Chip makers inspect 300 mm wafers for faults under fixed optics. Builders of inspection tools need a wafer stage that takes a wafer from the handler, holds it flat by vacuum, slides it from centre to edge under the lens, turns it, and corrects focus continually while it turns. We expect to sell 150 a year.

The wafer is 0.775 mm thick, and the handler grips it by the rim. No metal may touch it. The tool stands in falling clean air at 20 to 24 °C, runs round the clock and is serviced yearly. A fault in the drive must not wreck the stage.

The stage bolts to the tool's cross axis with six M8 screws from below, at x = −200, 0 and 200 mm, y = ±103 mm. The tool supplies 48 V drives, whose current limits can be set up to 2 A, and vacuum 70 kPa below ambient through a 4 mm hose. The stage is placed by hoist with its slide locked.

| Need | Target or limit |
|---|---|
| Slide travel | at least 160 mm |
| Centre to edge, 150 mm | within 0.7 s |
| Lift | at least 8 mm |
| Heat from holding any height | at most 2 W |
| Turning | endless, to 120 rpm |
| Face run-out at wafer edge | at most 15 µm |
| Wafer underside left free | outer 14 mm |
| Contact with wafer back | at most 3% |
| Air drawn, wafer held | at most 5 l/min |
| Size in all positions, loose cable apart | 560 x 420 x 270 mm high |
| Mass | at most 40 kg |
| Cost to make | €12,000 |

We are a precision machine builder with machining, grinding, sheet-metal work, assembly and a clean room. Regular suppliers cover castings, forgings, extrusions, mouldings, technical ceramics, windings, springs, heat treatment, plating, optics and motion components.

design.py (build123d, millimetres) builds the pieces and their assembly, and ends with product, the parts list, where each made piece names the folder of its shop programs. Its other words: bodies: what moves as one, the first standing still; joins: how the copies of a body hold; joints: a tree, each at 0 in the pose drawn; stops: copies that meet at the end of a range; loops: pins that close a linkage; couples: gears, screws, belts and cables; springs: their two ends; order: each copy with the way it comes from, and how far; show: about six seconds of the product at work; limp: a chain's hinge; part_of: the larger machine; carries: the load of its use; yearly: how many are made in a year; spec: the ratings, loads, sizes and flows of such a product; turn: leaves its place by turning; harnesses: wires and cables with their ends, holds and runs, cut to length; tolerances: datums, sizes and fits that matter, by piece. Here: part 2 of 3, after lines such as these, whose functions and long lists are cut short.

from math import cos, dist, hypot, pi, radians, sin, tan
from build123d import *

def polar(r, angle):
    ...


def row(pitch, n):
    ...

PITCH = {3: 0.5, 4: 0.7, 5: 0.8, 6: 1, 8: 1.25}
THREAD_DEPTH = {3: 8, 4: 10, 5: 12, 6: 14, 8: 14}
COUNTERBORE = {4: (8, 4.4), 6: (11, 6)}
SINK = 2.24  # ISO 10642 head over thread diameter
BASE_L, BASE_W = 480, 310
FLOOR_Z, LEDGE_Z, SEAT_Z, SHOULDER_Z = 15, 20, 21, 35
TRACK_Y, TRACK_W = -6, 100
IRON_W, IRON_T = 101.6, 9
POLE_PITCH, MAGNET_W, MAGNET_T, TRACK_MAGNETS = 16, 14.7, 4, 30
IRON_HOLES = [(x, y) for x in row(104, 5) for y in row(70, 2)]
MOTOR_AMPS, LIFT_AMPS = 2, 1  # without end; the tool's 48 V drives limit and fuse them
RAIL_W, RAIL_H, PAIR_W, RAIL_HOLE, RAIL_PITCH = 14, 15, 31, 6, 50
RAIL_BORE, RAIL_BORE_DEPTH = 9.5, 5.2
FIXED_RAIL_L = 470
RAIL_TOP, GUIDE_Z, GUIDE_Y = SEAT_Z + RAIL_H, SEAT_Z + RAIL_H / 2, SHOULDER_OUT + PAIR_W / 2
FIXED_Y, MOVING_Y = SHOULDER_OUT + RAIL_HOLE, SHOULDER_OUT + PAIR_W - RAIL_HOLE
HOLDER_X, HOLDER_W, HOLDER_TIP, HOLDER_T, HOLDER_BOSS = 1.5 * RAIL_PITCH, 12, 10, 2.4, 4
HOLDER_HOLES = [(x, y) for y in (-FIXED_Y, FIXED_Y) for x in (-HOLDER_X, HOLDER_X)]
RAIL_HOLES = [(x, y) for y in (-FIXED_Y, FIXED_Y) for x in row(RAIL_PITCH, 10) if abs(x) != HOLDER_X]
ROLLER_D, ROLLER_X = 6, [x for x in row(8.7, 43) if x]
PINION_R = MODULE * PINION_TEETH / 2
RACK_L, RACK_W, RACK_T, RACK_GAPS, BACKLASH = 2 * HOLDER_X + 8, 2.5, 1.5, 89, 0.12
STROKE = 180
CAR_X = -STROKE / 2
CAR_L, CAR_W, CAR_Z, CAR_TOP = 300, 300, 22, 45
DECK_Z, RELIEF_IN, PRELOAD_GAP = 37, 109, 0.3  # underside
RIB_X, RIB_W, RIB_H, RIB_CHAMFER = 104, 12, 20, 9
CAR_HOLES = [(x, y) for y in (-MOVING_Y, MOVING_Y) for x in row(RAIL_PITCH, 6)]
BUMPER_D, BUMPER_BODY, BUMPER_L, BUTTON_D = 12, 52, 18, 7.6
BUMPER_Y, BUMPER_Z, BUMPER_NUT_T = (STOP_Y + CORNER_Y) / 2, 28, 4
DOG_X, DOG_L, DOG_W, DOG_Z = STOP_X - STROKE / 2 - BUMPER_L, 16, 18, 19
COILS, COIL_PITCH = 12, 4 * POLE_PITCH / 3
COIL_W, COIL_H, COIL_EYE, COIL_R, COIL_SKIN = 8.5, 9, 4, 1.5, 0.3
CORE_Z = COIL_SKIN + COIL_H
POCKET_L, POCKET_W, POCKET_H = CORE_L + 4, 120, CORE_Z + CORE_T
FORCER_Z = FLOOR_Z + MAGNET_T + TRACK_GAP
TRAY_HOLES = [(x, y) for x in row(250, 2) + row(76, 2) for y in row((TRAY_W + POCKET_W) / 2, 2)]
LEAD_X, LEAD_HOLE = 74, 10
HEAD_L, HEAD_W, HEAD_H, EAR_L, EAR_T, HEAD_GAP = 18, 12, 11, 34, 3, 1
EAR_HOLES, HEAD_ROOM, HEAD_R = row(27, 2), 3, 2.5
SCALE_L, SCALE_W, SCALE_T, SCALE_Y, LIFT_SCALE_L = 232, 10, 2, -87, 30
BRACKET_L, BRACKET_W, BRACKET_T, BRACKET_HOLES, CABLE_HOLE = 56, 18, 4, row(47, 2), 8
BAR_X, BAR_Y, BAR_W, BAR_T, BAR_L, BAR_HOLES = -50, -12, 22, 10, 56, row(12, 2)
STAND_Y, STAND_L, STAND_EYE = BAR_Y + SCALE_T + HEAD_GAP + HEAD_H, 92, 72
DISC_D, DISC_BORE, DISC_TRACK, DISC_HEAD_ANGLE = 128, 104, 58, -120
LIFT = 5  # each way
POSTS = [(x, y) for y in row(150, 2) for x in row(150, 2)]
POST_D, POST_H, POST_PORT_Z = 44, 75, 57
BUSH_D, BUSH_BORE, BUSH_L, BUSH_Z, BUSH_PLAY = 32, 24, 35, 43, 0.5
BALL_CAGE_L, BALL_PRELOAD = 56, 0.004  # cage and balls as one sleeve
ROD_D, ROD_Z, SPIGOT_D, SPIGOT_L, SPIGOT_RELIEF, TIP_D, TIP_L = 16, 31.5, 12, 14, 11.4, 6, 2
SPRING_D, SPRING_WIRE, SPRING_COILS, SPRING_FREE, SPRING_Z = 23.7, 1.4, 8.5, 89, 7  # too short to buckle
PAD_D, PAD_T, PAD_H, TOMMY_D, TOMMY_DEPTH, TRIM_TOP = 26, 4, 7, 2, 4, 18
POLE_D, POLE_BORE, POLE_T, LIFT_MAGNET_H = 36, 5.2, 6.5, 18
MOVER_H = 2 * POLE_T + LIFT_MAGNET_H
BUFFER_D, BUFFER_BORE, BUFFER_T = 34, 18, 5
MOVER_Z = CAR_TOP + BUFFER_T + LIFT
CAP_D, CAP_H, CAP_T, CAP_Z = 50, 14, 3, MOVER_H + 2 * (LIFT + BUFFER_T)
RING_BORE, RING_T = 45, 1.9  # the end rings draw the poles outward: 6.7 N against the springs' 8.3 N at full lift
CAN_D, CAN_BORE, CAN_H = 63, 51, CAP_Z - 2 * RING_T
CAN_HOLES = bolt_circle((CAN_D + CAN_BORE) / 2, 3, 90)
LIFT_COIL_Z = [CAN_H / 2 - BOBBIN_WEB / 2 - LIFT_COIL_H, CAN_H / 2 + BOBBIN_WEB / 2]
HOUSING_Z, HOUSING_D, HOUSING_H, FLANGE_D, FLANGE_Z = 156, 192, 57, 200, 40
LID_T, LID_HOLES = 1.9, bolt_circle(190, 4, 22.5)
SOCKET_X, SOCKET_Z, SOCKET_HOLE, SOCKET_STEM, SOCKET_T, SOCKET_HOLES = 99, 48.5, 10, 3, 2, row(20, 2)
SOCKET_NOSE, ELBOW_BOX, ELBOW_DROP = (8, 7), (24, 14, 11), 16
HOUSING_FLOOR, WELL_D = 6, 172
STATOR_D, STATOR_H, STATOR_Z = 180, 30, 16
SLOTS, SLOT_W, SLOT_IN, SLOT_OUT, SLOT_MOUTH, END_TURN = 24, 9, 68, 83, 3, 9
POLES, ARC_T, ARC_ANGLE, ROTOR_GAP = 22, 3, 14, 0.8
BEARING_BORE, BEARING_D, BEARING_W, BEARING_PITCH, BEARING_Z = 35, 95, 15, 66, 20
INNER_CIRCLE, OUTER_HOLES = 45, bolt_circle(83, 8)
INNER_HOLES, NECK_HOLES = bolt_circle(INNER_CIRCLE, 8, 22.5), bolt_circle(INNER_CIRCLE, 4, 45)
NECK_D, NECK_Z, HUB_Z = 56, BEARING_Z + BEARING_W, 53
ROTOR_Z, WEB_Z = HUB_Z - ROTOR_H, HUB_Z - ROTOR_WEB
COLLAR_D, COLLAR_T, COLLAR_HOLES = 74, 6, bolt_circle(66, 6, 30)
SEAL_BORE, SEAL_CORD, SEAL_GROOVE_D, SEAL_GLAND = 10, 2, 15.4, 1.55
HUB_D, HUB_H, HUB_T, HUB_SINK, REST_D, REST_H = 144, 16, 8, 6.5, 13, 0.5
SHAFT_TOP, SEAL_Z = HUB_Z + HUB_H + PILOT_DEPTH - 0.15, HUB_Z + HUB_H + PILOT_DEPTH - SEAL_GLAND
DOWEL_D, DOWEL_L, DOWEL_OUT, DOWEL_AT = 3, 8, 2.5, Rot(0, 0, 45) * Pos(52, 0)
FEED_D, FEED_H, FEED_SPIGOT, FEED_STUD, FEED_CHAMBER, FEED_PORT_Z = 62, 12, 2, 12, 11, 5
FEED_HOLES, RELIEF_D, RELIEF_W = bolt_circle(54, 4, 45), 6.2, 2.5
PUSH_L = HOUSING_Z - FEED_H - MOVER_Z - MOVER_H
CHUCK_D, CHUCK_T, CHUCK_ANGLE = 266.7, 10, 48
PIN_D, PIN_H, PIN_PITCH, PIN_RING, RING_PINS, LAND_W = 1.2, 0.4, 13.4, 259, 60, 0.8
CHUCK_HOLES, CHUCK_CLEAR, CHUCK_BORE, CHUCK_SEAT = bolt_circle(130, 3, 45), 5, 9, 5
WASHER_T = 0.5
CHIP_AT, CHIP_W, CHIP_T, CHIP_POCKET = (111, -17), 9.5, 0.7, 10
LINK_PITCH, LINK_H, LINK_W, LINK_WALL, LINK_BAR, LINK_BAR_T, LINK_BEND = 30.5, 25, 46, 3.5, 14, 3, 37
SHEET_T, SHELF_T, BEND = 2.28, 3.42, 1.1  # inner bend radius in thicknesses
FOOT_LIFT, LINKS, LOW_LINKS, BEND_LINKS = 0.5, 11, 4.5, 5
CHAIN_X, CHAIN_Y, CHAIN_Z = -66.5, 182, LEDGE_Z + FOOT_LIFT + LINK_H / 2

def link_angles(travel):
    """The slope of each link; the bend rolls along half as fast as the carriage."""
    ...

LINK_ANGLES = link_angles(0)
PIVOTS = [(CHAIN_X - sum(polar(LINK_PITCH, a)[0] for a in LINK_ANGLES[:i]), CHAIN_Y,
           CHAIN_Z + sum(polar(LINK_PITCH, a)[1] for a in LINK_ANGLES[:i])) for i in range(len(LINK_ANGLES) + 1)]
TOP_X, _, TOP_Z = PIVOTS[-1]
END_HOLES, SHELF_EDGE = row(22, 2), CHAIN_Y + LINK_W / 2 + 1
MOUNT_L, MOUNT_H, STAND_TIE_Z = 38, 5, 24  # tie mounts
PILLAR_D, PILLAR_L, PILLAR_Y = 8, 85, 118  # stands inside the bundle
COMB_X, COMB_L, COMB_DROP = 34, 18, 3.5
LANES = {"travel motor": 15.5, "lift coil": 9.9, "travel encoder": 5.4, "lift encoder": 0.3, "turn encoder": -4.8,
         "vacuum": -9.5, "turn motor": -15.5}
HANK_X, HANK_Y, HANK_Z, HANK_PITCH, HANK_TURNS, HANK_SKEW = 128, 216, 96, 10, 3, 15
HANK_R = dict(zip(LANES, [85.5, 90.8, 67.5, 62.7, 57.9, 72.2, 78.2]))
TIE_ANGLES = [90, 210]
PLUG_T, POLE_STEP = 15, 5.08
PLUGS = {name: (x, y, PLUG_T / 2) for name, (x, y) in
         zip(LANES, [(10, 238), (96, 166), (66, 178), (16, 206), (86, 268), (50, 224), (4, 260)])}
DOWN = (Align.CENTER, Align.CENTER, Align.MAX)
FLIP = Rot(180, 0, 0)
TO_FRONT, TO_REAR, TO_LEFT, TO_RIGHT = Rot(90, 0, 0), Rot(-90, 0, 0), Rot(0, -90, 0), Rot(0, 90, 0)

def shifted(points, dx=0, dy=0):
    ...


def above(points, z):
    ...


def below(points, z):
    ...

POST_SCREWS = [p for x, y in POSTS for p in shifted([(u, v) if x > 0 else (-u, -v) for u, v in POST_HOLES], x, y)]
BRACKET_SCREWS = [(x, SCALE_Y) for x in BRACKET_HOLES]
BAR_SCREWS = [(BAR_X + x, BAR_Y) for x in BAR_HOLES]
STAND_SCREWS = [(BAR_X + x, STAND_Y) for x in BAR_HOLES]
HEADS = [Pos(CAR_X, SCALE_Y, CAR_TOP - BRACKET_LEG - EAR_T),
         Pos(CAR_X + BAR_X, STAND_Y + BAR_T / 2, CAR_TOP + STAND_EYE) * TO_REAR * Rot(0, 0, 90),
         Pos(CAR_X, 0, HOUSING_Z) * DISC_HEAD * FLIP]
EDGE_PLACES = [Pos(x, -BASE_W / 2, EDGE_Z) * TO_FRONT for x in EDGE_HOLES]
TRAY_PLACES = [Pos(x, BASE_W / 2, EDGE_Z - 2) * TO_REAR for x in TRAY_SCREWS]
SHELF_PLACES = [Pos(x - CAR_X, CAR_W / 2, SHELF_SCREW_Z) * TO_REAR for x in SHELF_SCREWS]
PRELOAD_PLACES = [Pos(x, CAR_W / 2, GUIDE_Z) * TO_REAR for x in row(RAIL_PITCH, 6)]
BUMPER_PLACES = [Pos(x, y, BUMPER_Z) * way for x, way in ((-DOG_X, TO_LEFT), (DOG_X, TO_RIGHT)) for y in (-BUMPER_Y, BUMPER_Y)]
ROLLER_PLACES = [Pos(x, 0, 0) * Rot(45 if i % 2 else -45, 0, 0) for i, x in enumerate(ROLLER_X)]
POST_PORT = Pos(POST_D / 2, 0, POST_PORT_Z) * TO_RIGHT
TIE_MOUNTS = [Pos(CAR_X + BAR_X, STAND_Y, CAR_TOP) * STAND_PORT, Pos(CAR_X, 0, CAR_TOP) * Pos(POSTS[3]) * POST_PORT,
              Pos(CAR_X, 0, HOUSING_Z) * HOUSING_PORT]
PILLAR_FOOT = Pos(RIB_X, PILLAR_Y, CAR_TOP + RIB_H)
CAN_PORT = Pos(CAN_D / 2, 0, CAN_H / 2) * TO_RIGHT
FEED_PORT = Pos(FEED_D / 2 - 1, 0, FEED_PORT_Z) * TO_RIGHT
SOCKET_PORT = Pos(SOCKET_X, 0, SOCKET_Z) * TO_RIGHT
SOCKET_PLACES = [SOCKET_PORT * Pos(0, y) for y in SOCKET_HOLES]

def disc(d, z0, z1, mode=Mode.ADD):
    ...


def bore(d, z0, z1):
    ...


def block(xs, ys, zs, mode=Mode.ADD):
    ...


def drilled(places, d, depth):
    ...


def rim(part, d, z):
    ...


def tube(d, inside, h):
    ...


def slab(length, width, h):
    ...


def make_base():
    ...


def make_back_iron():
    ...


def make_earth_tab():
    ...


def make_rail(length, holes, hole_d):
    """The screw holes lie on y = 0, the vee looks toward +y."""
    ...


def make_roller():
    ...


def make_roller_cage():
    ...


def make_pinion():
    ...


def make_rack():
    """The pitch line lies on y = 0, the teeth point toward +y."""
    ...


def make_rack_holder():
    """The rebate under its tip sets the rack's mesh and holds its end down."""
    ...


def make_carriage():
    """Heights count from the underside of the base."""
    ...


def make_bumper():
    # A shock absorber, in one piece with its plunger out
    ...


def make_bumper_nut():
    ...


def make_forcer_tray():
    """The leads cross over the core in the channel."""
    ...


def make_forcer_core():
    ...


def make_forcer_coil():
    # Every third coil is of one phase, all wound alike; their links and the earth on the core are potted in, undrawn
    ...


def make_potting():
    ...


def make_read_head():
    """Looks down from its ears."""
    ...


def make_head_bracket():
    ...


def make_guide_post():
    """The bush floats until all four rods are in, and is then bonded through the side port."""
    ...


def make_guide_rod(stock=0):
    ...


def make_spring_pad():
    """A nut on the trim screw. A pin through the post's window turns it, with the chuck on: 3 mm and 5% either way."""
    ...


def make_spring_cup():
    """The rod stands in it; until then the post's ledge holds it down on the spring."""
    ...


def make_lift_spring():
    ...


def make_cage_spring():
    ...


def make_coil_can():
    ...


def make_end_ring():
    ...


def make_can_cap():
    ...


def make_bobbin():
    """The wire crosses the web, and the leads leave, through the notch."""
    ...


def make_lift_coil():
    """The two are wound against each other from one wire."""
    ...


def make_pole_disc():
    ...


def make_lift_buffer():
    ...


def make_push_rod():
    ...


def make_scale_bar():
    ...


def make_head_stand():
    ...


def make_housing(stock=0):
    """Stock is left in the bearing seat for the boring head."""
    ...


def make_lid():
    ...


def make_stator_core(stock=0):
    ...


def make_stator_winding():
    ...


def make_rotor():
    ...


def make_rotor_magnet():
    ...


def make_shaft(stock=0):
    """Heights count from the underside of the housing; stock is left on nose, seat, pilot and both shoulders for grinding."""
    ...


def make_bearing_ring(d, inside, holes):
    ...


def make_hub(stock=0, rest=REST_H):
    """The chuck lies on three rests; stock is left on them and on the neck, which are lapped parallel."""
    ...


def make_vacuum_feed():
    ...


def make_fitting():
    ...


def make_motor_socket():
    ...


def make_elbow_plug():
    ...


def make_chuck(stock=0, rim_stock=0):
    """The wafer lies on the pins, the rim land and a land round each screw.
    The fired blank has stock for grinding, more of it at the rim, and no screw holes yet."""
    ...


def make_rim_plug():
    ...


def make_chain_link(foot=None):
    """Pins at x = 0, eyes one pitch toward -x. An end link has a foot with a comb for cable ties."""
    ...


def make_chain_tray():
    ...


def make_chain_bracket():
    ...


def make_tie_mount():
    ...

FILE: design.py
def make_grommet(hole, length):
    with BuildPart() as p:
        disc(hole + 0.4, -length, 0)
        disc(hole + 3, 0, 1.5)
        bore(hole - 2.5, -length, 1.5)
    return p.part


def make_tie_pillar():
    with BuildPart() as p:
        disc(PILLAR_D, 0, PILLAR_L)
        disc(5, -10, 0)
    return p.part


def make_dowel():
    with BuildPart() as p:
        disc(DOWEL_D, 0, DOWEL_L)
        chamfer(p.edges().filter_by(GeomType.CIRCLE), 0.3)
    return p.part


def make_chain_nut():
    """ISO 10511 M4."""
    with BuildPart() as p:
        with BuildSketch():
            RegularPolygon(3.5, 6, major_radius=False)
        extrude(amount=3.2)
        disc(6.6, 3.2, 5)
        bore(4, 0, 5)
    return p.part


def make_motor_plug(poles=4):
    with BuildPart() as p:
        block((-12, 0), row(poles * POLE_STEP, 2), row(PLUG_T, 2))
        block((-20, -12), row(poles * POLE_STEP, 2), row(8, 2))
        drilled([Pos(-6, y, PLUG_T / 2) for y in row(POLE_STEP, poles)], 3.6, 3)
    return p.part


def make_encoder_plug():
    with BuildPart() as p:
        with BuildSketch():
            Polygon((0, -7), (0, 7), (-20, 19.7), (-34, 19.7), (-34, -19.7), (-20, -19.7), align=None)
        extrude(amount=PLUG_T / 2, both=True)
        chamfer(p.edges(), 1)
        with BuildSketch(Plane.YZ.offset(-40)):
            RectangleRounded(25.3, 8.4, 2.5)
        extrude(amount=6)
    return p.part


def make_screw(name):
    standard, size = name.split(" M")
    m, length = map(int, size.split("x"))
    with BuildPart() as p:
        disc(m, -length, 0)
        if standard == "ISO4762":
            head, key, top = {3: 5.5, 4: 7, 5: 8.5, 6: 10}[m], {3: 2.5, 4: 3, 5: 4, 6: 5}[m], m
            disc(head, 0, top)
            chamfer(rim(p, head, top), m / 10)
        elif standard == "ISO7380":
            key, top = (m + 1) / 2, 0.55 * m
            disc(1.9 * m, 0, top)
            fillet(rim(p, 1.9 * m, top), 0.47 * m)
        elif standard == "ISO10642":
            key, top = (m + 1) / 2, 0
            Cone(0, SINK * m / 2, SINK * m / 2, align=DOWN)
        else:
            key, top = m / 2, 0
        with BuildSketch(Plane.XY.offset(top)):
            RegularPolygon(key / 2, 6, major_radius=False)
        extrude(amount=-0.45 * m, mode=Mode.SUBTRACT)
    return p.part


def make_o_ring(inside, cord):
    with BuildPart() as p:
        Torus((inside + cord) / 2, cord / 2)
    return p.part


# All are stainless. They, the push rod and the spring pads are set with thread locker.
SCREWS = {
    "Iron screw": "ISO10642 M5x12", "Rail screw": "ISO4762 M5x20", "Holder screw": "ISO10642 M4x25",
    "Earth screw": "ISO7380 M5x10", "Carriage screw": "ISO4762 M6x12", "Preload screw": "ISO4026 M4x8",
    "Forcer screw": "ISO4762 M4x12", "Head screw": "ISO4762 M3x8", "Bracket screw": "ISO4762 M3x10",
    "Post screw": "ISO10642 M4x16", "Port screw": "ISO7380 M4x5", "Can screw": "ISO10642 M3x16",
    "Cap screw": "ISO4762 M3x10", "Mover screw": "ISO7380 M5x40", "Stand screw": "ISO10642 M5x16",
    "Bar screw": "ISO10642 M5x16", "Rod screw": "ISO4762 M6x40", "Bearing screw": "ISO4762 M4x25",
    "Shaft screw": "ISO4762 M4x20", "Rotor screw": "ISO4762 M3x10", "Socket screw": "ISO7380 M3x8",
    "Lid screw": "ISO7380 M3x8", "Feed screw": "ISO4762 M3x16", "Hub screw": "ISO4762 M4x16",
    "Chuck screw": "ISO4762 M4x12", "Chain screw": "ISO10642 M4x12", "Sheet screw": "ISO7380 M4x10",
    "Mount screw": "ISO7380 M4x10", "Trim screw": "ISO4026 M6x25"}

if __name__ == "__main__":
    screw = {name: make_screw(size) for name, size in SCREWS.items()}
    magnet, arc_magnet = slab(MAGNET_W, TRACK_W, MAGNET_T), make_rotor_magnet()
    fixed_rail, moving_rail = make_rail(FIXED_RAIL_L, 10, 5.2), make_rail(CAR_L, 6, 6)
    cage, roller, pinion, rack, holder = make_roller_cage(), make_roller(), make_pinion(), make_rack(), make_rack_holder()
    bumper, bumper_nut, coil, head = make_bumper(), make_bumper_nut(), make_forcer_coil(), make_read_head()
    post, rod, spring, pad = make_guide_post(), make_guide_rod(), make_lift_spring(), make_spring_pad()
    cup, cage_spring, end_ring, washer = make_spring_cup(), make_cage_spring(), make_end_ring(), tube(8, 4.3, WASHER_T)
    bush, ball_cage = tube(BUSH_D, BUSH_BORE, BUSH_L), tube(BUSH_BORE + BALL_PRELOAD, ROD_D, BALL_CAGE_L)
    lift_coil, pole, buffer = make_lift_coil(), make_pole_disc(), make_lift_buffer()
    plug, link, motor_plug, encoder_plug = make_rim_plug(), make_chain_link(), make_motor_plug(), make_encoder_plug()

    sides = [Rot(0, 0, 180), Rot(0, 0, 0)]
    car = Pos(CAR_X, 0, 0)
    cages = [Pos(CAR_X / 2, 0, GUIDE_Z) * side * Pos(0, GUIDE_Y) for side in sides]
    rolled = Rot(0, 0, -CAR_X / 2 / PINION_R * 180 / pi)
    forcer = car * Pos(0, TRACK_Y, FORCER_Z)
    deck = car * Pos(0, 0, CAR_TOP)
    posts = [deck * Pos(x, y) * sides[x > 0] for x, y in POSTS]
    can = deck * Pos(0, 0, RING_T)
    housing = car * Pos(0, 0, HOUSING_Z)
    feed = housing * Pos(0, 0, -FEED_H)
    spindle = housing * Rot(0, 0, CHUCK_ANGLE)
    chuck = spindle * Pos(0, 0, HUB_Z + HUB_H)
    ears = [HEADS[0] * FLIP, HEADS[1] * Pos(0, 0, EAR_T), HEADS[2] * Pos(0, 0, EAR_T)]
    links = [Pos(at) * Rot(0, angle, 0) for at, angle in zip(PIVOTS, LINK_ANGLES)]
    feet = [Pos(0, 0, LINK_BAR_T - LINK_H / 2), Pos(-LINK_PITCH, 0, LINK_H / 2 - LINK_BAR_T) * Rot(0, 180, 0)]
    chain_ends, chain_nut = [(links[0] * feet[0], SHEET_T), (links[-1] * feet[1], SHELF_T)], make_chain_nut()

    assembly = Compound(children=[
        make_base(),  # Base-1
        Pos(0, TRACK_Y, FLOOR_Z - IRON_T) * make_back_iron(),  # Back iron-1
        *[at * screw["Iron screw"] for at in below(shifted(IRON_HOLES, dy=TRACK_Y), 0)],  # Iron screw
        *[Pos(x, TRACK_Y, FLOOR_Z) * magnet for x in row(POLE_PITCH, TRACK_MAGNETS)],  # Track magnet
        Pos(0, SCALE_Y, FLOOR_Z) * slab(SCALE_L, SCALE_W, SCALE_T),  # Travel scale-1
        EDGE_PLACES[0] * make_earth_tab(),  # Earth tab-1
        EDGE_PLACES[0] * Pos(0, 0, SHEET_T) * screw["Earth screw"],  # Earth screw-1
        *[side * Pos(0, FIXED_Y, GUIDE_Z) * fixed_rail for side in sides],  # Fixed rail
        *[at * screw["Rail screw"] for at in above(RAIL_HOLES, RAIL_TOP - RAIL_BORE_DEPTH)],  # Rail screw
        *[side * Pos(0, GUIDE_Y - PINION_R, RAIL_TOP) * rack for side in sides],  # Rack
        *[side * Pos(x, FIXED_Y, RAIL_TOP) * holder for side in sides for x in (-HOLDER_X, HOLDER_X)],  # Rack holder
        *[at * screw["Holder screw"] for at in above(HOLDER_HOLES, RAIL_TOP + HOLDER_T)],  # Holder screw
        *[at * cage for at in cages],  # Roller cage
        *[at * place * roller for at in cages for place in ROLLER_PLACES],  # Roller
        *[at * Pos(0, 0, RAIL_H / 2 + 0.2) * Rot(0, 0, way * rolled.orientation.Z) * pinion for at, way in zip(cages, (-1, 1))],  # Pinion
        *[car * side * Pos(0, MOVING_Y, GUIDE_Z) * FLIP * moving_rail for side in sides],  # Moving rail
        *[car * side * Pos(0, GUIDE_Y + PINION_R, RAIL_TOP) * Rot(0, 0, 180) * rack for side in sides],  # Rack
        car * make_carriage(),  # Carriage-1
        *[car * at * screw["Carriage screw"] for at in above(CAR_HOLES, CAR_TOP - COUNTERBORE[6][1])],  # Carriage screw
        *[car * at * screw["Preload screw"] for at in PRELOAD_PLACES],  # Preload screw
        *[car * at * bumper for at in BUMPER_PLACES],  # Bumper
        *[car * at * Pos(0, 0, -DOG_L) * FLIP * bumper_nut for at in BUMPER_PLACES],  # Bumper nut
        forcer * make_forcer_tray(),  # Forcer tray-1
        forcer * Pos(0, 0, CORE_Z) * make_forcer_core(),  # Forcer core-1
        *[forcer * Pos(x, 0, COIL_SKIN) * coil for x in row(COIL_PITCH, COILS)],  # Forcer coil
        forcer * make_potting(),  # Potting-1
        *[deck * at * screw["Forcer screw"] for at in above(shifted(TRAY_HOLES, dy=TRACK_Y), -COUNTERBORE[4][1])],  # Forcer screw
        deck * Pos(0, SCALE_Y) * make_head_bracket(),  # Head bracket-1
        deck * Pos(0, SCALE_Y, BRACKET_T) * make_grommet(CABLE_HOLE, 16),  # Head grommet-1
        can * CAN_PORT * make_grommet(CABLE_HOLE, 5),  # Can grommet-1
        deck * Pos(LEAD_X, TRACK_Y) * make_grommet(LEAD_HOLE, 8),  # Deck grommet-1
        *[deck * at * screw["Bracket screw"] for at in above(BRACKET_SCREWS, BRACKET_T)],  # Bracket screw
        *[at * head for at in HEADS],  # Read head
        *[at * Pos(x, 0) * screw["Head screw"] for at in ears for x in EAR_HOLES],  # Head screw
        *[at * post for at in posts],  # Guide post
        *[car * at * screw["Post screw"] for at in below(POST_SCREWS, DECK_Z)],  # Post screw
        *[at * POST_PORT * screw["Port screw"] for at in posts[:3]],  # Port screw
        *[at * make_tie_mount() for at in TIE_MOUNTS],  # Tie mount
        *[at * Pos(0, 0, MOUNT_H) * screw["Mount screw"] for at in TIE_MOUNTS],  # Mount screw
        car * PILLAR_FOOT * make_tie_pillar(),  # Tie pillar-1
        *[at * Pos(0, 0, BUSH_Z) * bush for at in posts],  # Guide bush
        *[at * Pos(0, 0, BUSH_Z) * ball_cage for at in posts],  # Ball cage
        *[at * Pos(0, 0, SPRING_Z) * spring for at in posts],  # Lift spring
        *[at * Pos(0, 0, ROD_Z) * rod for at in posts],  # Guide rod
        *[at * Pos(0, 0, ROD_Z) * cup for at in posts],  # Spring cup
        *[at * Pos(0, 0, ROD_Z) * cage_spring for at in posts],  # Cage spring
        *[at * Pos(0, 0, SPRING_Z - PAD_T) * pad for at in posts],  # Spring pad
        *[at * Pos(0, 0, TRIM_TOP) * screw["Trim screw"] for at in posts],  # Trim screw
        *[housing * at * screw["Rod screw"] for at in above(POSTS, HOUSING_H - COUNTERBORE[6][1])],  # Rod screw
        can * make_coil_can(),  # Coil can-1
        *[can * Pos(0, 0, z) * end_ring for z in (-RING_T, CAN_H)],  # End ring
        *[car * at * screw["Can screw"] for at in below(CAN_HOLES, DECK_Z)],  # Can screw
        can * make_bobbin(),  # Bobbin-1
        *[can * Pos(0, 0, z) * lift_coil for z in LIFT_COIL_Z],  # Lift coil
        *[deck * Pos(0, 0, z) * buffer for z in (0, CAP_Z - BUFFER_T)],  # Lift buffer
        deck * Pos(0, 0, CAP_Z) * make_can_cap(),  # Can cap-1
        *[deck * at * screw["Cap screw"] for at in above(CAN_HOLES, CAP_Z + CAP_T)],  # Cap screw
        *[car * Pos(0, 0, MOVER_Z + z) * pole for z in (0, MOVER_H - POLE_T)],  # Pole disc
        car * Pos(0, 0, MOVER_Z + POLE_T) * tube(POLE_D, POLE_BORE, LIFT_MAGNET_H),  # Lift magnet-1
        car * Pos(0, 0, MOVER_Z) * FLIP * screw["Mover screw"],  # Mover screw-1
        car * Pos(0, 0, MOVER_Z + MOVER_H) * make_push_rod(),  # Push rod-1
        deck * Pos(BAR_X, STAND_Y) * make_head_stand(),  # Head stand-1
        *[car * at * screw["Stand screw"] for at in below(STAND_SCREWS, DECK_Z)],  # Stand screw
        housing * Pos(BAR_X, BAR_Y) * FLIP * make_scale_bar(),  # Scale bar-1
        *[housing * at * screw["Bar screw"] for at in above(BAR_SCREWS, HOUSING_FLOOR)],  # Bar screw
        deck * Pos(BAR_X, BAR_Y + BAR_T / 2, STAND_EYE) * TO_REAR * slab(SCALE_W, LIFT_SCALE_L, SCALE_T),  # Lift scale-1
        housing * make_housing(),  # Housing-1
        housing * Pos(0, 0, STATOR_Z) * make_stator_core(),  # Stator core-1
        housing * Pos(0, 0, STATOR_Z) * make_stator_winding(),  # Stator winding-1
        housing * SOCKET_PORT * make_motor_socket(),  # Motor socket-1
        *[housing * at * Pos(0, 0, SOCKET_T) * screw["Socket screw"] for at in SOCKET_PLACES],  # Socket screw
        housing * SOCKET_PORT * Pos(0, 0, SOCKET_T) * make_elbow_plug(),  # Elbow plug-1
        housing * Pos(0, 0, BEARING_Z) * make_bearing_ring(BEARING_D, BEARING_PITCH + 0.02, OUTER_HOLES),  # Bearing outer-1
        spindle * Pos(0, 0, BEARING_Z) * make_bearing_ring(BEARING_PITCH, BEARING_BORE, INNER_HOLES),  # Bearing inner-1
        *[housing * at * screw["Bearing screw"] for at in below(OUTER_HOLES, COUNTERBORE[4][1])],  # Bearing screw
        housing * Pos(0, 0, HOUSING_H) * make_lid(),  # Lid-1
        *[housing * at * screw["Lid screw"] for at in above(LID_HOLES, HOUSING_H + LID_T)],  # Lid screw
        feed * make_vacuum_feed(),  # Vacuum feed-1
        *[feed * at * screw["Feed screw"] for at in below(FEED_HOLES, 0)],  # Feed screw
        feed * FEED_PORT * make_fitting(),  # Fitting-1
        spindle * make_shaft(),  # Shaft-1
        *[spindle * at * screw["Shaft screw"] for at in above(INNER_HOLES, HUB_Z - COUNTERBORE[4][1])],  # Shaft screw
        spindle * Pos(0, 0, SEAL_Z + SEAL_GLAND / 2) * make_o_ring(SEAL_BORE, SEAL_CORD),  # Face seal-1
        housing * Pos(0, 0, -SEAL_GLAND / 2) * make_o_ring(SEAL_BORE, SEAL_CORD),  # Face seal-2
        spindle * Pos(0, 0, ROTOR_Z) * make_rotor(),  # Rotor-1
        *[spindle * at * screw["Rotor screw"] for at in above(COLLAR_HOLES, HUB_Z)],  # Rotor screw
        *[spindle * Pos(0, 0, STATOR_Z) * Rot(0, 0, 360 * i / POLES) * arc_magnet for i in range(POLES)],  # Rotor magnet
        spindle * Pos(0, 0, ROTOR_Z - SCALE_T) * tube(DISC_D, DISC_BORE, SCALE_T),  # Angle scale-1
        spindle * Pos(0, 0, HUB_Z) * make_hub(),  # Hub-1
        *[chuck * at * screw["Hub screw"] for at in above(NECK_HOLES, -HUB_SINK)],  # Hub screw
        chuck * make_chuck(),  # Chuck-1
        chuck * DOWEL_AT * Pos(0, 0, DOWEL_OUT - DOWEL_L) * make_dowel(),  # Chuck dowel-1
        *[chuck * at * washer for at in above(CHUCK_HOLES, CHUCK_SEAT)],  # Chuck washer
        *[chuck * at * screw["Chuck screw"] for at in above(CHUCK_HOLES, CHUCK_SEAT + WASHER_T)],  # Chuck screw
        *[chuck * Rot(0, 0, 90 * i) * Pos(CHUCK_D / 2, 0, CHUCK_T / 2) * TO_LEFT * plug for i in range(4)],  # Rim plug
        chuck * Pos(*CHIP_AT, CHUCK_T - PIN_H - CHIP_T) * slab(CHIP_W, CHIP_W, CHIP_T),  # Reference chip-1
        Pos(0, BASE_W / 2) * make_chain_tray(),  # Chain tray-1
        Pos(0, CAR_W / 2) * make_chain_bracket(),  # Chain bracket-1
        *[at * Pos(0, 0, SHEET_T) * screw["Sheet screw"] for at in TRAY_PLACES],  # Sheet screw
        *[car * at * Pos(0, 0, SHELF_T) * screw["Sheet screw"] for at in SHELF_PLACES],  # Sheet screw
        links[0] * make_chain_link(feet[0]),  # Fixed chain end-1
        *[at * link for at in links[1:-1]],  # Chain link
        links[-1] * make_chain_link(feet[1]),  # Moving chain end-1
        *[at * Pos(0, y) * screw["Chain screw"] for at, _ in chain_ends for y in END_HOLES],  # Chain screw
        *[at * Pos(0, y, -LINK_BAR_T - FOOT_LIFT - t) * FLIP * chain_nut for at, t in chain_ends for y in END_HOLES],  # Chain nut
        *[Pos(at) * motor_plug for name, at in PLUGS.items() if "motor" in name],  # Motor plug
        Pos(PLUGS["lift coil"]) * make_motor_plug(poles=2),  # Lift plug-1
        *[Pos(at) * encoder_plug for name, at in PLUGS.items() if "encoder" in name],  # Encoder plug
    ])


def copies(name, last, first=1):
    return [f"{name}-{i}" for i in range(first, last + 1)]


def one(*names):
    return [f"{name}-1" for name in names]


def made(material, finish, *names):
    return {name: {"folder": name.lower().replace(" ", "_"), "material": material, "finish": finish} for name in names}


def bought(name, material, finish, grams, *threads):
    return {"bought": name, "material": material, "finish": finish, "grams": grams, "threads": list(threads)}


def thread(male, d, pitch, z0, z1, x=0, y=0):
    return {"male": male, "d": d, "pitch": pitch, "from": [x, y, z0], "to": [x, y, z1]}


def put(names, way, travel=60):
    return {"put": [names] if isinstance(names, str) else names, "from": way, "travel": travel}


def group(name, first, *steps):
    return {"group": name, "steps": [{"put": [first]}, *steps]}


def link_bend(i, travel):
    angles = link_angles(travel)
    return angles[i] - angles[i - 1]


def travel_to(travel):
    """One step of the show."""
    chain = {f"link {i}": link_bend(i, travel) - link_bend(i, 0) for i in range(1, FREE_LINKS + 1) if i not in (5, 6)}
    return {"move": {"travel": travel, **chain}, "seconds": 0.15, "steady": True}


def lift_to(lift):
    """The ball cages roll half as far as the rods."""
    return {"move": {"lift": lift, **{f"ball cage {i}": lift / 2 for i in range(1, 5)}}, "seconds": 0.5}


TOP, UNDER, FRONT, REAR, LEFT, RIGHT = [0, 0, 1], [0, 0, -1], [0, -1, 0], [0, 1, 0], [-1, 0, 0], [1, 0, 0]
ROLLERS, FREE_LINKS, SHOW_STEPS = len(ROLLER_X), LINKS - 2, range(15, STROKE + 1, 15)
CAGE = "crossed-roller cage size 6, 42 rollers, with anti-creep pinion"
BALL_GUIDE = "stroke ball bush 16 x 32 x 35 with preloaded ball cage"
BEARING = "crossed-roller ring bearing 35 x 95 x 15, both rings tapped, sealed, preloaded, class P2 (2.5 um run-out)"
CHAIN = "energy chain 19 x 40, R 48, 9 links with end brackets"
GUIDES = [(1, "front", -1), (2, "rear", 1)]
GROMMETS = {"Head grommet": "Head bracket-1", "Can grommet": "Coil can-1", "Deck grommet": "Carriage-1"}

pieces = {
    **made("aluminium 6061-T6", "nickel", "Base", "Carriage", "Guide post", "Can cap", "Housing", "Hub", "Vacuum feed",
           "Head bracket", "Head stand", "Scale bar", "Forcer tray"),
    **made("aluminium 6061-T6", "#c0282d anodised", "Rack holder"),
    **made("mild steel S235", "nickel", "Back iron", "Coil can", "End ring", "Pole disc", "Rotor"),
    **made("stainless steel 304", "stainless steel", "Lid", "Chain tray", "Chain bracket", "Earth tab", "Rim plug"),
    **made("stainless steel 303", "stainless steel", "Shaft", "Push rod", "Spring cup"),
    **made("brass C360", "brass", "Spring pad"),
    **made("stainless steel 440C", "stainless steel", "Guide rod"),
    **made("spring steel", "steel", "Lift spring", "Cage spring"),
    **made("electrical steel M270-35A", "steel", "Forcer core", "Stator core"),
    **made("copper winding", "copper", "Forcer coil", "Lift coil", "Stator winding"),
    **made("cast epoxy", "black plastic", "Potting"),
    **made("PEEK", "#e9e4c8 plastic", "Bobbin", "Rack"),
    **made("rubber PU", "black rubber", "Lift buffer"),
    **made("ceramic SiC", "#555453 plastic", "Chuck"),
    **{name: {"bought": size, "finish": "stainless steel"} for name, size in SCREWS.items()},
    "Track magnet": bought("NdFeB block magnet 100 x 14.7 x 4, N48, epoxy coated", "magnet NdFeB", "#3f4046 paint", 44),
    "Rotor magnet": bought("NdFeB arc magnet R 62 x 3 x 30", "magnet NdFeB", "nickel", 10),
    "Lift magnet": bought("NdFeB ring magnet 36 x 5.2 x 18, N42", "magnet NdFeB", "nickel", 135),
    "Fixed rail": bought("crossed-roller rail size 6 x 500, cut to 470, 58 HRC, ground", "stainless steel 440C", "stainless steel", 690),
    # The cage overruns the moving rail, so rollers enter its vee by a run-in of 0.02 at each end; undrawn
    "Moving rail": bought("crossed-roller rail size 6 x 300 with run-ins, 58 HRC, ground", "stainless steel 440C", "stainless steel", 440,
                          *[thread(False, 6, 1, -RAIL_H / 2, RAIL_H / 2 - RAIL_BORE_DEPTH, x) for x in row(RAIL_PITCH, 6)]),
    "Roller cage": bought(CAGE, "acetal (POM)", "#dcdcd8 plastic", 14),
    "Roller": bought(CAGE, "stainless steel 440C", "steel", 1.3),
    "Pinion": bought(CAGE, "acetal (POM)", "white plastic", 0.1),
    "Bumper": bought("miniature shock absorber M12x1 with button, 10 stroke, 9 J, for 3 to 36 kg", "steel C45", "nickel", 40,
                     thread(True, BUMPER_D, 1, 0, -BUMPER_BODY)),
    "Bumper nut": bought("thin lock nut M12x1, 14 across flats", "steel C45", "nickel", 2, thread(False, BUMPER_D, 1, 0, BUMPER_NUT_T)),
    "Read head": bought("optical encoder read head with limit switches, 1 Vpp, 5 V 0.7 W", "aluminium 6061-T6", "aluminium", 12),
    "Travel scale": bought("glass scale 232 x 10 x 2, 4 um period, with limit marks", "glass", "#39414f paint", 12),
    "Lift scale": bought("glass scale 30 x 10 x 2, 4 um period", "glass", "#39414f paint", 2),
    "Angle scale": bought("glass encoder disc 128 x 104 x 2", "glass", "#39414f paint", 22),
    "Reference chip": bought("patterned silicon reference chip 9.5 x 9.5", "crystal silicon", "#7d8496 paint", 0.2),
    "Guide bush": bought(BALL_GUIDE, "bearing steel 100Cr6", "steel", 97),
    "Ball cage": bought(BALL_GUIDE, "bearing steel 100Cr6", "#dcdcd8 plastic", 35),
    **{name: bought(BEARING, "bearing steel 100Cr6", "steel", grams, *[thread(False, 4, PITCH[4], 0, BEARING_W, *at) for at in holes])
       for name, grams, holes in (("Bearing outer", 380, OUTER_HOLES), ("Bearing inner", 240, INNER_HOLES))},
    "Chuck dowel": {"bought": "ISO2338 3x8", "finish": "stainless steel"},
    "Chuck washer": bought("PEEK washer 4.3 x 8 x 0.5", "PEEK", "black plastic", 0.02),
    "Chain nut": {"bought": "ISO10511 M4", "finish": "stainless steel"},
    "Face seal": {"bought": "ORING 10x2", "material": "rubber FKM"},
    "Fitting": bought("push-in fitting M5 for 4 mm hose, with seal", "brass C360", "nickel", 4, thread(True, 5, 0.8, 0, -4)),
    "Motor socket": bought("flanged push-pull socket, 3 poles and earth on the shell, 8 A, solder cups", "brass C360", "nickel", 8),
    "Elbow plug": bought("push-pull elbow plug, 3 poles and earth, 8 A, with cable collet", "brass C360", "nickel", 16),
    "Tie pillar": bought("round spacer pillar 8 x 85 with M5 stud", "aluminium 6061-T6", "black anodised", 12, thread(True, 5, 0.8, 0, -10)),
    "Tie mount": bought("screw-on cable tie mount, M4", "PA6", "black plastic", 1),
    **{name: bought("push-in cable grommet", "rubber FKM", "black rubber", 1) for name in GROMMETS},
    "Motor plug": bought("pluggable terminal 5.08, 4 poles, 12 A", "PA6 V0", "#5fae84 plastic", 7),
    "Lift plug": bought("pluggable terminal 5.08, 2 poles, 12 A", "PA6 V0", "black plastic", 4),
    "Encoder plug": bought("D-sub 15 plug with metal hood", "zinc", "nickel", 35),
    **{name: bought(CHAIN, "PA6-GF30", "#303133 plastic", 12) for name in ("Fixed chain end", "Chain link", "Moving chain end")},
}
pieces["Vacuum feed"]["threads"] = [thread(True, 8, PITCH[8], -RELIEF_W, -FEED_STUD)]
pieces["Push rod"]["threads"] = [thread(False, 8, PITCH[8], PUSH_L, PUSH_L - THREAD_DEPTH[8]), thread(False, 5, PITCH[5], 0, THREAD_DEPTH[5])]

bodies = {
    "base": ["Base-1"],
    "carriage": [*one("Carriage", "Forcer tray", "Forcer core", "Potting", "Head bracket", "Coil can", "Bobbin", "Can cap",
                      "Head stand", "Tie pillar", *GROMMETS, "Chain bracket", "Moving chain end"),
                 *copies("Moving rail", 2), *copies("Rack", 4, 3), *copies("Carriage screw", 12), *copies("Preload screw", 6),
                 *copies("Bumper", 4), *copies("Forcer coil", COILS), *copies("Forcer screw", 8), *copies("Bracket screw", 2),
                 *copies("Read head", 2), *copies("Head screw", 4), *copies("Guide post", 4), *copies("Post screw", 12),
                 *copies("Port screw", 3), *copies("Guide bush", 4), *copies("Spring pad", 4), *copies("Trim screw", 4),
                 *copies("Can screw", 3), *copies("Lift coil", 2), *copies("Lift buffer", 2), *copies("Cap screw", 3),
                 *copies("Stand screw", 2), *copies("Tie mount", 2), *copies("Mount screw", 2), *copies("End ring", 2),
                 *copies("Bumper nut", 4), *copies("Sheet screw", 6, 4), *copies("Chain screw", 4, 3), *copies("Chain nut", 4, 3)],
    "head": [*one("Housing", "Lift magnet", "Mover screw", "Push rod", "Scale bar", "Lift scale", "Stator core", "Stator winding",
                  "Motor socket", "Elbow plug", "Bearing outer", "Lid", "Vacuum feed", "Fitting"),
             "Read head-3", "Face seal-2", "Tie mount-3", "Mount screw-3", *copies("Head screw", 6, 5), *copies("Guide rod", 4),
             *copies("Rod screw", 4), *copies("Pole disc", 2), *copies("Lift spring", 4), *copies("Spring cup", 4),
             *copies("Cage spring", 4), *copies("Bar screw", 2), *copies("Bearing screw", 8), *copies("Socket screw", 2),
             *copies("Lid screw", 4), *copies("Feed screw", 4)],
    **{f"ball cage {i}": [f"Ball cage-{i}"] for i in range(1, 5)},
    "spindle": [*one("Shaft", "Bearing inner", "Face seal", "Rotor", "Angle scale", "Hub", "Chuck dowel", "Chuck", "Reference chip"),
                *copies("Shaft screw", 8), *copies("Rotor screw", 6), *copies("Rotor magnet", POLES), *copies("Hub screw", 4),
                *copies("Chuck washer", 3), *copies("Chuck screw", 3), *copies("Rim plug", 4)],
    **{f"{name} cage": [f"Roller cage-{i}", *copies("Roller", i * ROLLERS, (i - 1) * ROLLERS + 1)] for i, name, _ in GUIDES},
    **{f"{name} pinion": [f"Pinion-{i}"] for i, name, _ in GUIDES},
    **{f"link {i}": [f"Chain link-{i}"] for i in range(1, FREE_LINKS + 1)},
}

glued = {
    "Back iron-1": copies("Track magnet", TRACK_MAGNETS), "Base-1": one("Travel scale"), "Scale bar-1": one("Lift scale"),
    "Fixed rail-1": ["Rack-1"], "Fixed rail-2": ["Rack-2"], "Moving rail-1": ["Rack-3"], "Moving rail-2": ["Rack-4"],
    "Forcer tray-1": one("Forcer core", "Potting"), "Potting-1": ["Forcer core-1", *copies("Forcer coil", COILS)],
    **{f"Guide post-{i}": [f"Guide bush-{i}"] for i in range(1, 5)},
    "Bobbin-1": ["Coil can-1", *copies("Lift coil", 2)], "Carriage-1": ["Lift buffer-1"], "Can cap-1": ["Lift buffer-2"],
    "Stator core-1": one("Housing", "Stator winding"), "Rotor-1": ["Angle scale-1", *copies("Rotor magnet", POLES)],
    "Chuck-1": ["Reference chip-1", *copies("Rim plug", 4)],
}

order = [
    {"put": ["Base-1"]},
    put("Back iron-1", TOP), put(copies("Iron screw", 10), UNDER), put(copies("Track magnet", TRACK_MAGNETS), TOP),
    put("Travel scale-1", TOP), put("Earth tab-1", FRONT), put("Earth screw-1", FRONT),
    put(copies("Fixed rail", 2), TOP), put(copies("Rail screw", 16), TOP),
    put(copies("Rack", 2), TOP), put(copies("Rack holder", 4), TOP), put(copies("Holder screw", 4), TOP),
    put([*bodies["front cage"], "Pinion-1"], FRONT), put([*bodies["rear cage"], "Pinion-2"], REAR),

    put("Moving rail-1", FRONT), put("Moving rail-2", REAR), put(copies("Rack", 4, 3), TOP),  # a jig holds these until the carriage is on
    group("forcer", "Forcer tray-1", put("Forcer core-1", UNDER), put(copies("Forcer coil", COILS), UNDER),
          {"put": ["Potting-1"], "in_place": "poured"}),
    group("coils", "Bobbin-1", {"put": copies("Lift coil", 2), "in_place": "wound"}),
    group("mover", "Push rod-1", put("Pole disc-2", UNDER), put("Lift magnet-1", UNDER), put("Pole disc-1", UNDER),
          put("Mover screw-1", UNDER)),
    group("cap", "Can cap-1", put("Lift buffer-2", UNDER)),
    group("carriage", "Carriage-1",
          put(copies("Trim screw", 4), TOP), put(copies("Spring pad", 4), TOP), put(copies("Lift spring", 4), TOP),
          put(copies("Spring cup", 4), TOP), put(copies("Guide post", 4), TOP, 120), put(copies("Post screw", 12), UNDER),
          put(copies("Guide bush", 4), TOP), put(copies("Bumper", 2), LEFT, 90), put(copies("Bumper", 4, 3), RIGHT, 90),
          put(copies("Bumper nut", 2), RIGHT), put(copies("Bumper nut", 4, 3), LEFT),
          put("End ring-1", TOP), put("Coil can-1", TOP), put(copies("Can screw", 3), UNDER), put("@coils", TOP), put("Lift buffer-1", TOP),
          put("@mover", TOP), put("End ring-2", TOP), put("@cap", TOP), put(copies("Cap screw", 3), TOP),
          put("Head stand-1", TOP), put(copies("Stand screw", 2), UNDER), put("Tie mount-1", LEFT, 20), put("Mount screw-1", LEFT, 20),
          put("Read head-2", REAR, 20), put(copies("Head screw", 4, 3), REAR, 20),
          put("@forcer", UNDER), put(copies("Forcer screw", 8), TOP), put("Can grommet-1", RIGHT, 20), put("Deck grommet-1", TOP)),
    put("@carriage", TOP), put(copies("Carriage screw", 12), TOP), put(copies("Preload screw", 6), REAR),  # let down on its jack screws
    group("travel head", "Head bracket-1", put("Read head-1", UNDER), put(copies("Head screw", 2), UNDER), put("Head grommet-1", TOP)),
    put("@travel head", TOP), put(copies("Bracket screw", 2), TOP),
    put(copies("Cage spring", 4), TOP), put(copies("Ball cage", 4), TOP),  # the cages start 23 higher, and roll in with the rods
    group("stator", "Stator core-1", {"put": ["Stator winding-1"], "in_place": "wound"}),
    group("rotor", "Rotor-1", put(copies("Rotor magnet", POLES), TOP)),
    group("spindle", "Shaft-1", put(one("Bearing outer", "Bearing inner"), UNDER), put(copies("Shaft screw", 8), TOP),
          put("@rotor", TOP), put(copies("Rotor screw", 6), TOP),
          put("Angle scale-1", UNDER)),  # face up and turning on the bearing, its track is centred within 0.005 before the glue is cured
    group("rotary unit", "Housing-1",
          put("Scale bar-1", UNDER), put(copies("Bar screw", 2), TOP), put("Lift scale-1", REAR),
          put("@spindle", TOP), put(copies("Bearing screw", 8), UNDER),
          put("@stator", TOP),  # let down on a press ram; its seat guides it 11 before it meets the magnets
          put("Motor socket-1", RIGHT), put(copies("Socket screw", 2), RIGHT), put("Lid-1", TOP), put(copies("Lid screw", 4), TOP),
          put("Hub-1", TOP), put(copies("Hub screw", 4), TOP),  # the rests are then dialled on the spindle and touched up to 0.002
          put("Face seal-2", UNDER), put("Vacuum feed-1", UNDER), put(copies("Feed screw", 4), UNDER), put("Fitting-1", RIGHT),
          put("Read head-3", UNDER), put(copies("Head screw", 6, 5), UNDER), put("Tie mount-3", UNDER), put("Mount screw-3", UNDER),
          put(copies("Guide rod", 4), UNDER), put(copies("Rod screw", 4), TOP)),
    put("@rotary unit", TOP, 100),  # the push rod is then turned onto the stud by its flats
    put(["Port screw-1", "Port screw-3"], LEFT), put("Tie mount-2", RIGHT), put(["Port screw-2", "Mount screw-2"], RIGHT),
    put(one("Face seal", "Chuck dowel", "Tie pillar"), TOP), put("Elbow plug-1", RIGHT),
    group("chuck", "Chuck-1", put("Reference chip-1", TOP),
          *[put(f"Rim plug-{i + 1}", [*polar(1, CHUCK_ANGLE + 90 * i), 0]) for i in range(4)]),
    *[group(name, f"{plate}-1", put(f"{link}-1", TOP), put(copies("Chain screw", i + 1, i), TOP), put(copies("Chain nut", i + 1, i), UNDER))
      for name, plate, link, i in (("low end", "Chain tray", "Fixed chain end", 1), ("top end", "Chain bracket", "Moving chain end", 3))],
    put("@low end", REAR), put("@top end", REAR), put(copies("Sheet screw", 6), REAR),
    *[{"put": [name], "in_place": "opened"} for name in copies("Chain link", FREE_LINKS)],  # they snap onto each other's pins
    put([*copies("Motor plug", 2), "Lift plug-1", *copies("Encoder plug", 3)], TOP, 10),
    put("@chuck", TOP), put(copies("Chuck washer", 3), TOP), put(copies("Chuck screw", 3), TOP),
]

# Wiring: each line runs from its axis, round the rear right post and through the chain into the coil of spare length.
MOTOR_CORES = [[net, str(i), str(i), colour, amps] for i, (net, colour, amps) in
               enumerate([("U", "black", MOTOR_AMPS), ("V", "brown", MOTOR_AMPS), ("W", "grey", MOTOR_AMPS), ("PE", "green-yellow", 0)], 1)]
ENCODER_CORES = [[net, str(pin), str(pin), colour, amps] for net, pin, colour, amps in [
    ("+5V", 4, "red", 0.15), ("0V", 2, "white", 0.15), ("A+", 1, "brown", 0.01), ("A-", 9, "green", 0.01),
    ("B+", 3, "grey", 0.01), ("B-", 11, "pink", 0.01), ("R+", 14, "orange", 0.01), ("R-", 7, "black", 0.01),
    ("L1", 8, "blue", 0.01), ("L2", 6, "violet", 0.01)]]
CHAIN_RUN = round((LINKS - BEND_LINKS) * LINK_PITCH + pi * (TOP_Z - CHAIN_Z) / 2 + 2 * COMB_X + COMB_L)


def end(on, at, out, by="lead"):
    return {"on": on, "by": by, "at": at.position, "out": out}


def plug_end(copy, by):
    return {"on": copy, "drawn": copy, "by": by, "fitted_in_place": True, "keyed": "labelled with its axis"}


def mount_tie(i, along_bar, d):
    mount = TIE_MOUNTS[i - 1]
    return {"tie": f"Tie mount-{i}", "at": (mount * Pos(along_bar, 0, MOUNT_H + d / 2 + 0.2)).position, "along": mount.y_axis.direction}


def pillar_tie(side, z, heading, d):
    x, y = polar(side * (PILLAR_D + d + 0.4) / 2, heading - 90)
    return {"tie": "Tie pillar-1", "at": [CAR_X + RIB_X + x, PILLAR_Y + y, z], "along": [*polar(1, heading), 0]}


def cable(kind, d, cores=()):
    return {"cables": [{"kind": kind, "d": d, "from": "axis", "to": "drive", "cores": list(cores)}]}


def hank_point(r, angle):
    x, z = polar(r, 180 - angle)
    return Vector(HANK_X + x, HANK_Y - HANK_PITCH * angle / 360 - x * tan(radians(HANK_SKEW)), HANK_Z + z)


def line(name, source, way, tails, drive, conductors, **holds):
    y, r = CHAIN_Y + LANES[name], HANK_R[name]
    for place, on, x, z in (("top", "Moving chain end-1", TOP_X, TOP_Z), ("low", "Fixed chain end-1", CHAIN_X, CHAIN_Z)):
        holds[place] = {"tie": on, "at": [x + COMB_X + COMB_L / 2, y, z], "along": LEFT}
    angles = [a + 360 * turn for turn in range(HANK_TURNS) for a in TIE_ANGLES]
    for a in angles:
        holds[f"hank {a}"] = {"at": hank_point(r, a), "along": (hank_point(r, a + 1) - hank_point(r, a - 1)).normalized()}
    hank = [{"via": [f"hank {a}", round(r * radians(b - a)), *[hank_point(r, c) for c in range(a + 30, b, 30)], f"hank {b}"]}
            for a, b in zip(angles, angles[1:])]
    for run in hank[::2]:
        run["cover"] = "ties"
    return {"name": name, "after": "Encoder plug-1", "holds": holds, **conductors,
            "ends": {"axis": source, "drive": {**drive, "at": PLUGS[name], "out": RIGHT}},
            "runs": [["axis", *way, "top"], {"via": ["top", CHAIN_RUN, "low"], "chain": True},
                     ["low", tails[0], f"hank {angles[0]}"], *hank, [f"hank {angles[-1]}", tails[1], "drive"]]}


MOTOR_D, ENCODER_D, HOSE_D, PAIR_D = 6.5, 4.5, 4, 3.1
MOTOR_CABLE = cable("4x0.5 screened robot cable", MOTOR_D, MOTOR_CORES)
ENCODER_CABLE = cable("10x0.08 screened robot cable", ENCODER_D, ENCODER_CORES)
LIFT_WIRES = {"wires": [["Z+", "axis.1", "drive.1", "AWG22 red flex", LIFT_AMPS], ["Z-", "axis.2", "drive.2", "AWG22 black flex", LIFT_AMPS]]}
INLINE = {"by": "push-pull 10", "body": "carriage", "at": [-34, 152, 138]}
ELBOW_END = Pos(CAR_X, 0, HOUSING_Z) * SOCKET_PORT * Pos(ELBOW_DROP, 0, SOCKET_T + ELBOW_BOX[2] / 2)
HEAD_LEADS = [at * Pos(0, 0, EAR_T) for at in HEADS]
LEAD_LOOP = [Vector(*polar(87, a), z) + (CAR_X, 0, HOUSING_Z) for a, z in ((8, 55), (15, 55.5), (17.5, 51.5), (15, 47.5), (5, 48))]
harnesses = [
    line("travel motor", end("Potting-1", Pos(CAR_X + LEAD_X, TRACK_Y, FORCER_Z + POCKET_H), TOP),
         [215, [-14, -3, 70], [10, 28, 114], [38, 78, 127], "pillar", 170, [-45, 180, 131]],
         (250, 212), plug_end("Motor plug-1", "pluggable 5.08 4"), MOTOR_CABLE, pillar=pillar_tie(1, 128, 125, MOTOR_D)),
    line("turn motor", {**end("Motor socket-1", ELBOW_END, UNDER, "push-pull 4"), "drawn": "Elbow plug-1"},
         [160, [23, 10, 160], [37, 40, 143], [38, 78, 142], "pillar", 145, [-60, 152, 137]],
         (245, 226), plug_end("Motor plug-2", "pluggable 5.08 4"), MOTOR_CABLE, pillar=pillar_tie(-1, 142, 142, MOTOR_D)),
    line("travel encoder", end("Read head-1", HEAD_LEADS[0], TOP),
         [150, [-95, -82, 62], [-130, -52, 72], "stand", 225, [-135, 30, 82], [-90, 42, 90], [-15, 42, 104], "post", 42,
          "pillar", 158, [-50, 174, 128]],
         (222, 145), plug_end("Encoder plug-1", "D-sub 15"), ENCODER_CABLE, post=mount_tie(2, -8, ENCODER_D),
         stand=mount_tie(1, 10, ENCODER_D), pillar=pillar_tie(-1, 113, 115, ENCODER_D)),
    line("lift encoder", end("Read head-2", HEAD_LEADS[1], REAR),
         [198, [-125, 38, 117], [-85, 44, 117], [-15, 42, 116], "post", 42, "pillar", 153, [-52, 168, 130]],
         (218, 195), plug_end("Encoder plug-2", "D-sub 15"), ENCODER_CABLE, post=mount_tie(2, -15, ENCODER_D),
         pillar=pillar_tie(-1, 120, 115, ENCODER_D)),
    {"name": "turn head", **ENCODER_CABLE,
     "ends": {"axis": end("Read head-3", HEAD_LEADS[2], UNDER), "drive": {**INLINE, "out": [*polar(1, -26), 0], "mates": "turn encoder.axis"}},
     "holds": {"housing": mount_tie(3, -9, ENCODER_D), "pillar": pillar_tie(1, 138, 135, ENCODER_D)},
     "runs": [["axis", 175, [-108, -48, 128], [-70, -38, 124], [-25, -5, 142], "housing", 115, [30, 78, 150], "pillar", 25, "drive"]]},
    line("turn encoder", {**INLINE, "out": [*polar(1, 154), 0], "mates": "turn head.drive"}, [54],
         (215, 175), plug_end("Encoder plug-3", "D-sub 15"), ENCODER_CABLE),
    line("vacuum", end("Fitting-1", Pos(CAR_X, 0, HOUSING_Z - FEED_H) * FEED_PORT * Pos(0, 0, 15), RIGHT, "fitting"),
         [54, "housing", 95, [16, 76, 140], "pillar", 150, [-50, 160, 127]],
         (240, 164), {"by": "open"}, cable("black PU hose 4x2.5", HOSE_D), housing=mount_tie(3, 9, HOSE_D),
         pillar=pillar_tie(-1, 132, 115, HOSE_D)),
    line("lift coil", {**end("Lift coil-2", Pos(CAR_X + CAN_BORE / 2, 0, CAR_TOP + CAP_Z / 2), RIGHT), "row": TOP, "pitch": 3},
         [128, [-35, 8, 75], [0, 40, 86], "post", 45, "pillar", 165, [-48, 179, 126]],
         (240, 126), plug_end("Lift plug-1", "pluggable 5.08 2"), LIFT_WIRES, post=mount_tie(2, 9, PAIR_D),
         pillar=pillar_tie(-1, 106, 110, PAIR_D)),
    {"name": "stator leads", "after": "Motor socket-1",  # soldered with the socket 40 outside; the slack lies in a loop beside the end turns
     "ends": {"winding": {**end("Stator winding-1", Pos(CAR_X + SLOT_OUT + 1, 0, HOUSING_Z + SOCKET_Z + 4), [0.4, 1, 0]), "row": TOP, "pitch": 1.5},
              "socket": {**end("Motor socket-1", Pos(CAR_X + SOCKET_X - SOCKET_STEM, 0, HOUSING_Z + SOCKET_Z), LEFT, "solder"), "row": TOP, "pitch": 2}},
     "runs": [{"via": ["winding", 57, *LEAD_LOOP, "socket"], "dressed": True}],
     "wires": [[net, f"winding.{a}", f"socket.{b}", f"AWG22 {colour} PTFE", amps] for net, a, b, colour, amps in MOTOR_CORES[:3]]},
]

product = {
    "name": "Wafer stage with pin chuck",
    "yearly": 150,
    "part_of": "wafer inspection tool",
    "pieces": pieces,
    "bodies": bodies,
    "joins": [*[[copy, on, "glue"] for on, names in glued.items() for copy in names],
              *[[f"{name}-1", on, "press"] for name, on in GROMMETS.items()],
              ["Chuck dowel-1", "Hub-1", "press"]],
    "joints": [  # only the servo drives hold travel, lift and turn at a setting
        {"name": "travel", "type": "slide", "on": "base", "moves": "carriage", "at": [CAR_X, 0, GUIDE_Z], "axis": RIGHT, "range": [0, STROKE]},
        {"name": "lift", "type": "slide", "on": "carriage", "moves": "head", "at": [CAR_X, 0, HOUSING_Z], "axis": TOP, "range": [-LIFT, LIFT]},
        *[{"name": f"ball cage {i}", "type": "slide", "on": "carriage", "moves": f"ball cage {i}", "at": [CAR_X + x, y, CAR_TOP + POST_H],
           "axis": TOP, "range": [-LIFT / 2, LIFT / 2]} for i, (x, y) in enumerate(POSTS, 1)],
        {"name": "turn", "type": "hinge", "on": "head", "moves": "spindle", "at": [CAR_X, 0, HOUSING_Z + BEARING_Z + BEARING_W / 2], "axis": TOP},
        *[{"name": f"{name} cage", "type": "slide", "on": "base", "moves": f"{name} cage", "at": [CAR_X / 2, side * GUIDE_Y, GUIDE_Z],
           "axis": RIGHT, "range": [0, STROKE / 2]} for _, name, side in GUIDES],
        *[{"name": f"{name} pinion", "type": "hinge", "on": f"{name} cage", "moves": f"{name} pinion",
           "at": [CAR_X / 2, side * GUIDE_Y, RAIL_TOP + RACK_T / 2], "axis": [0, 0, -side]} for _, name, side in GUIDES],
        *[{"name": f"link {i}", "type": "hinge", "on": f"link {i - 1}" if i > 1 else "base", "moves": f"link {i}", "at": PIVOTS[i],
           "axis": REAR, "range": [-link_bend(i, 0), LINK_BEND - link_bend(i, 0)], "limp": True}  # the links' own stops are undrawn
          for i in range(1, FREE_LINKS + 1)]],
    "loops": [{"between": [f"link {FREE_LINKS}", "carriage"], "at": PIVOTS[-2], "axis": REAR}],
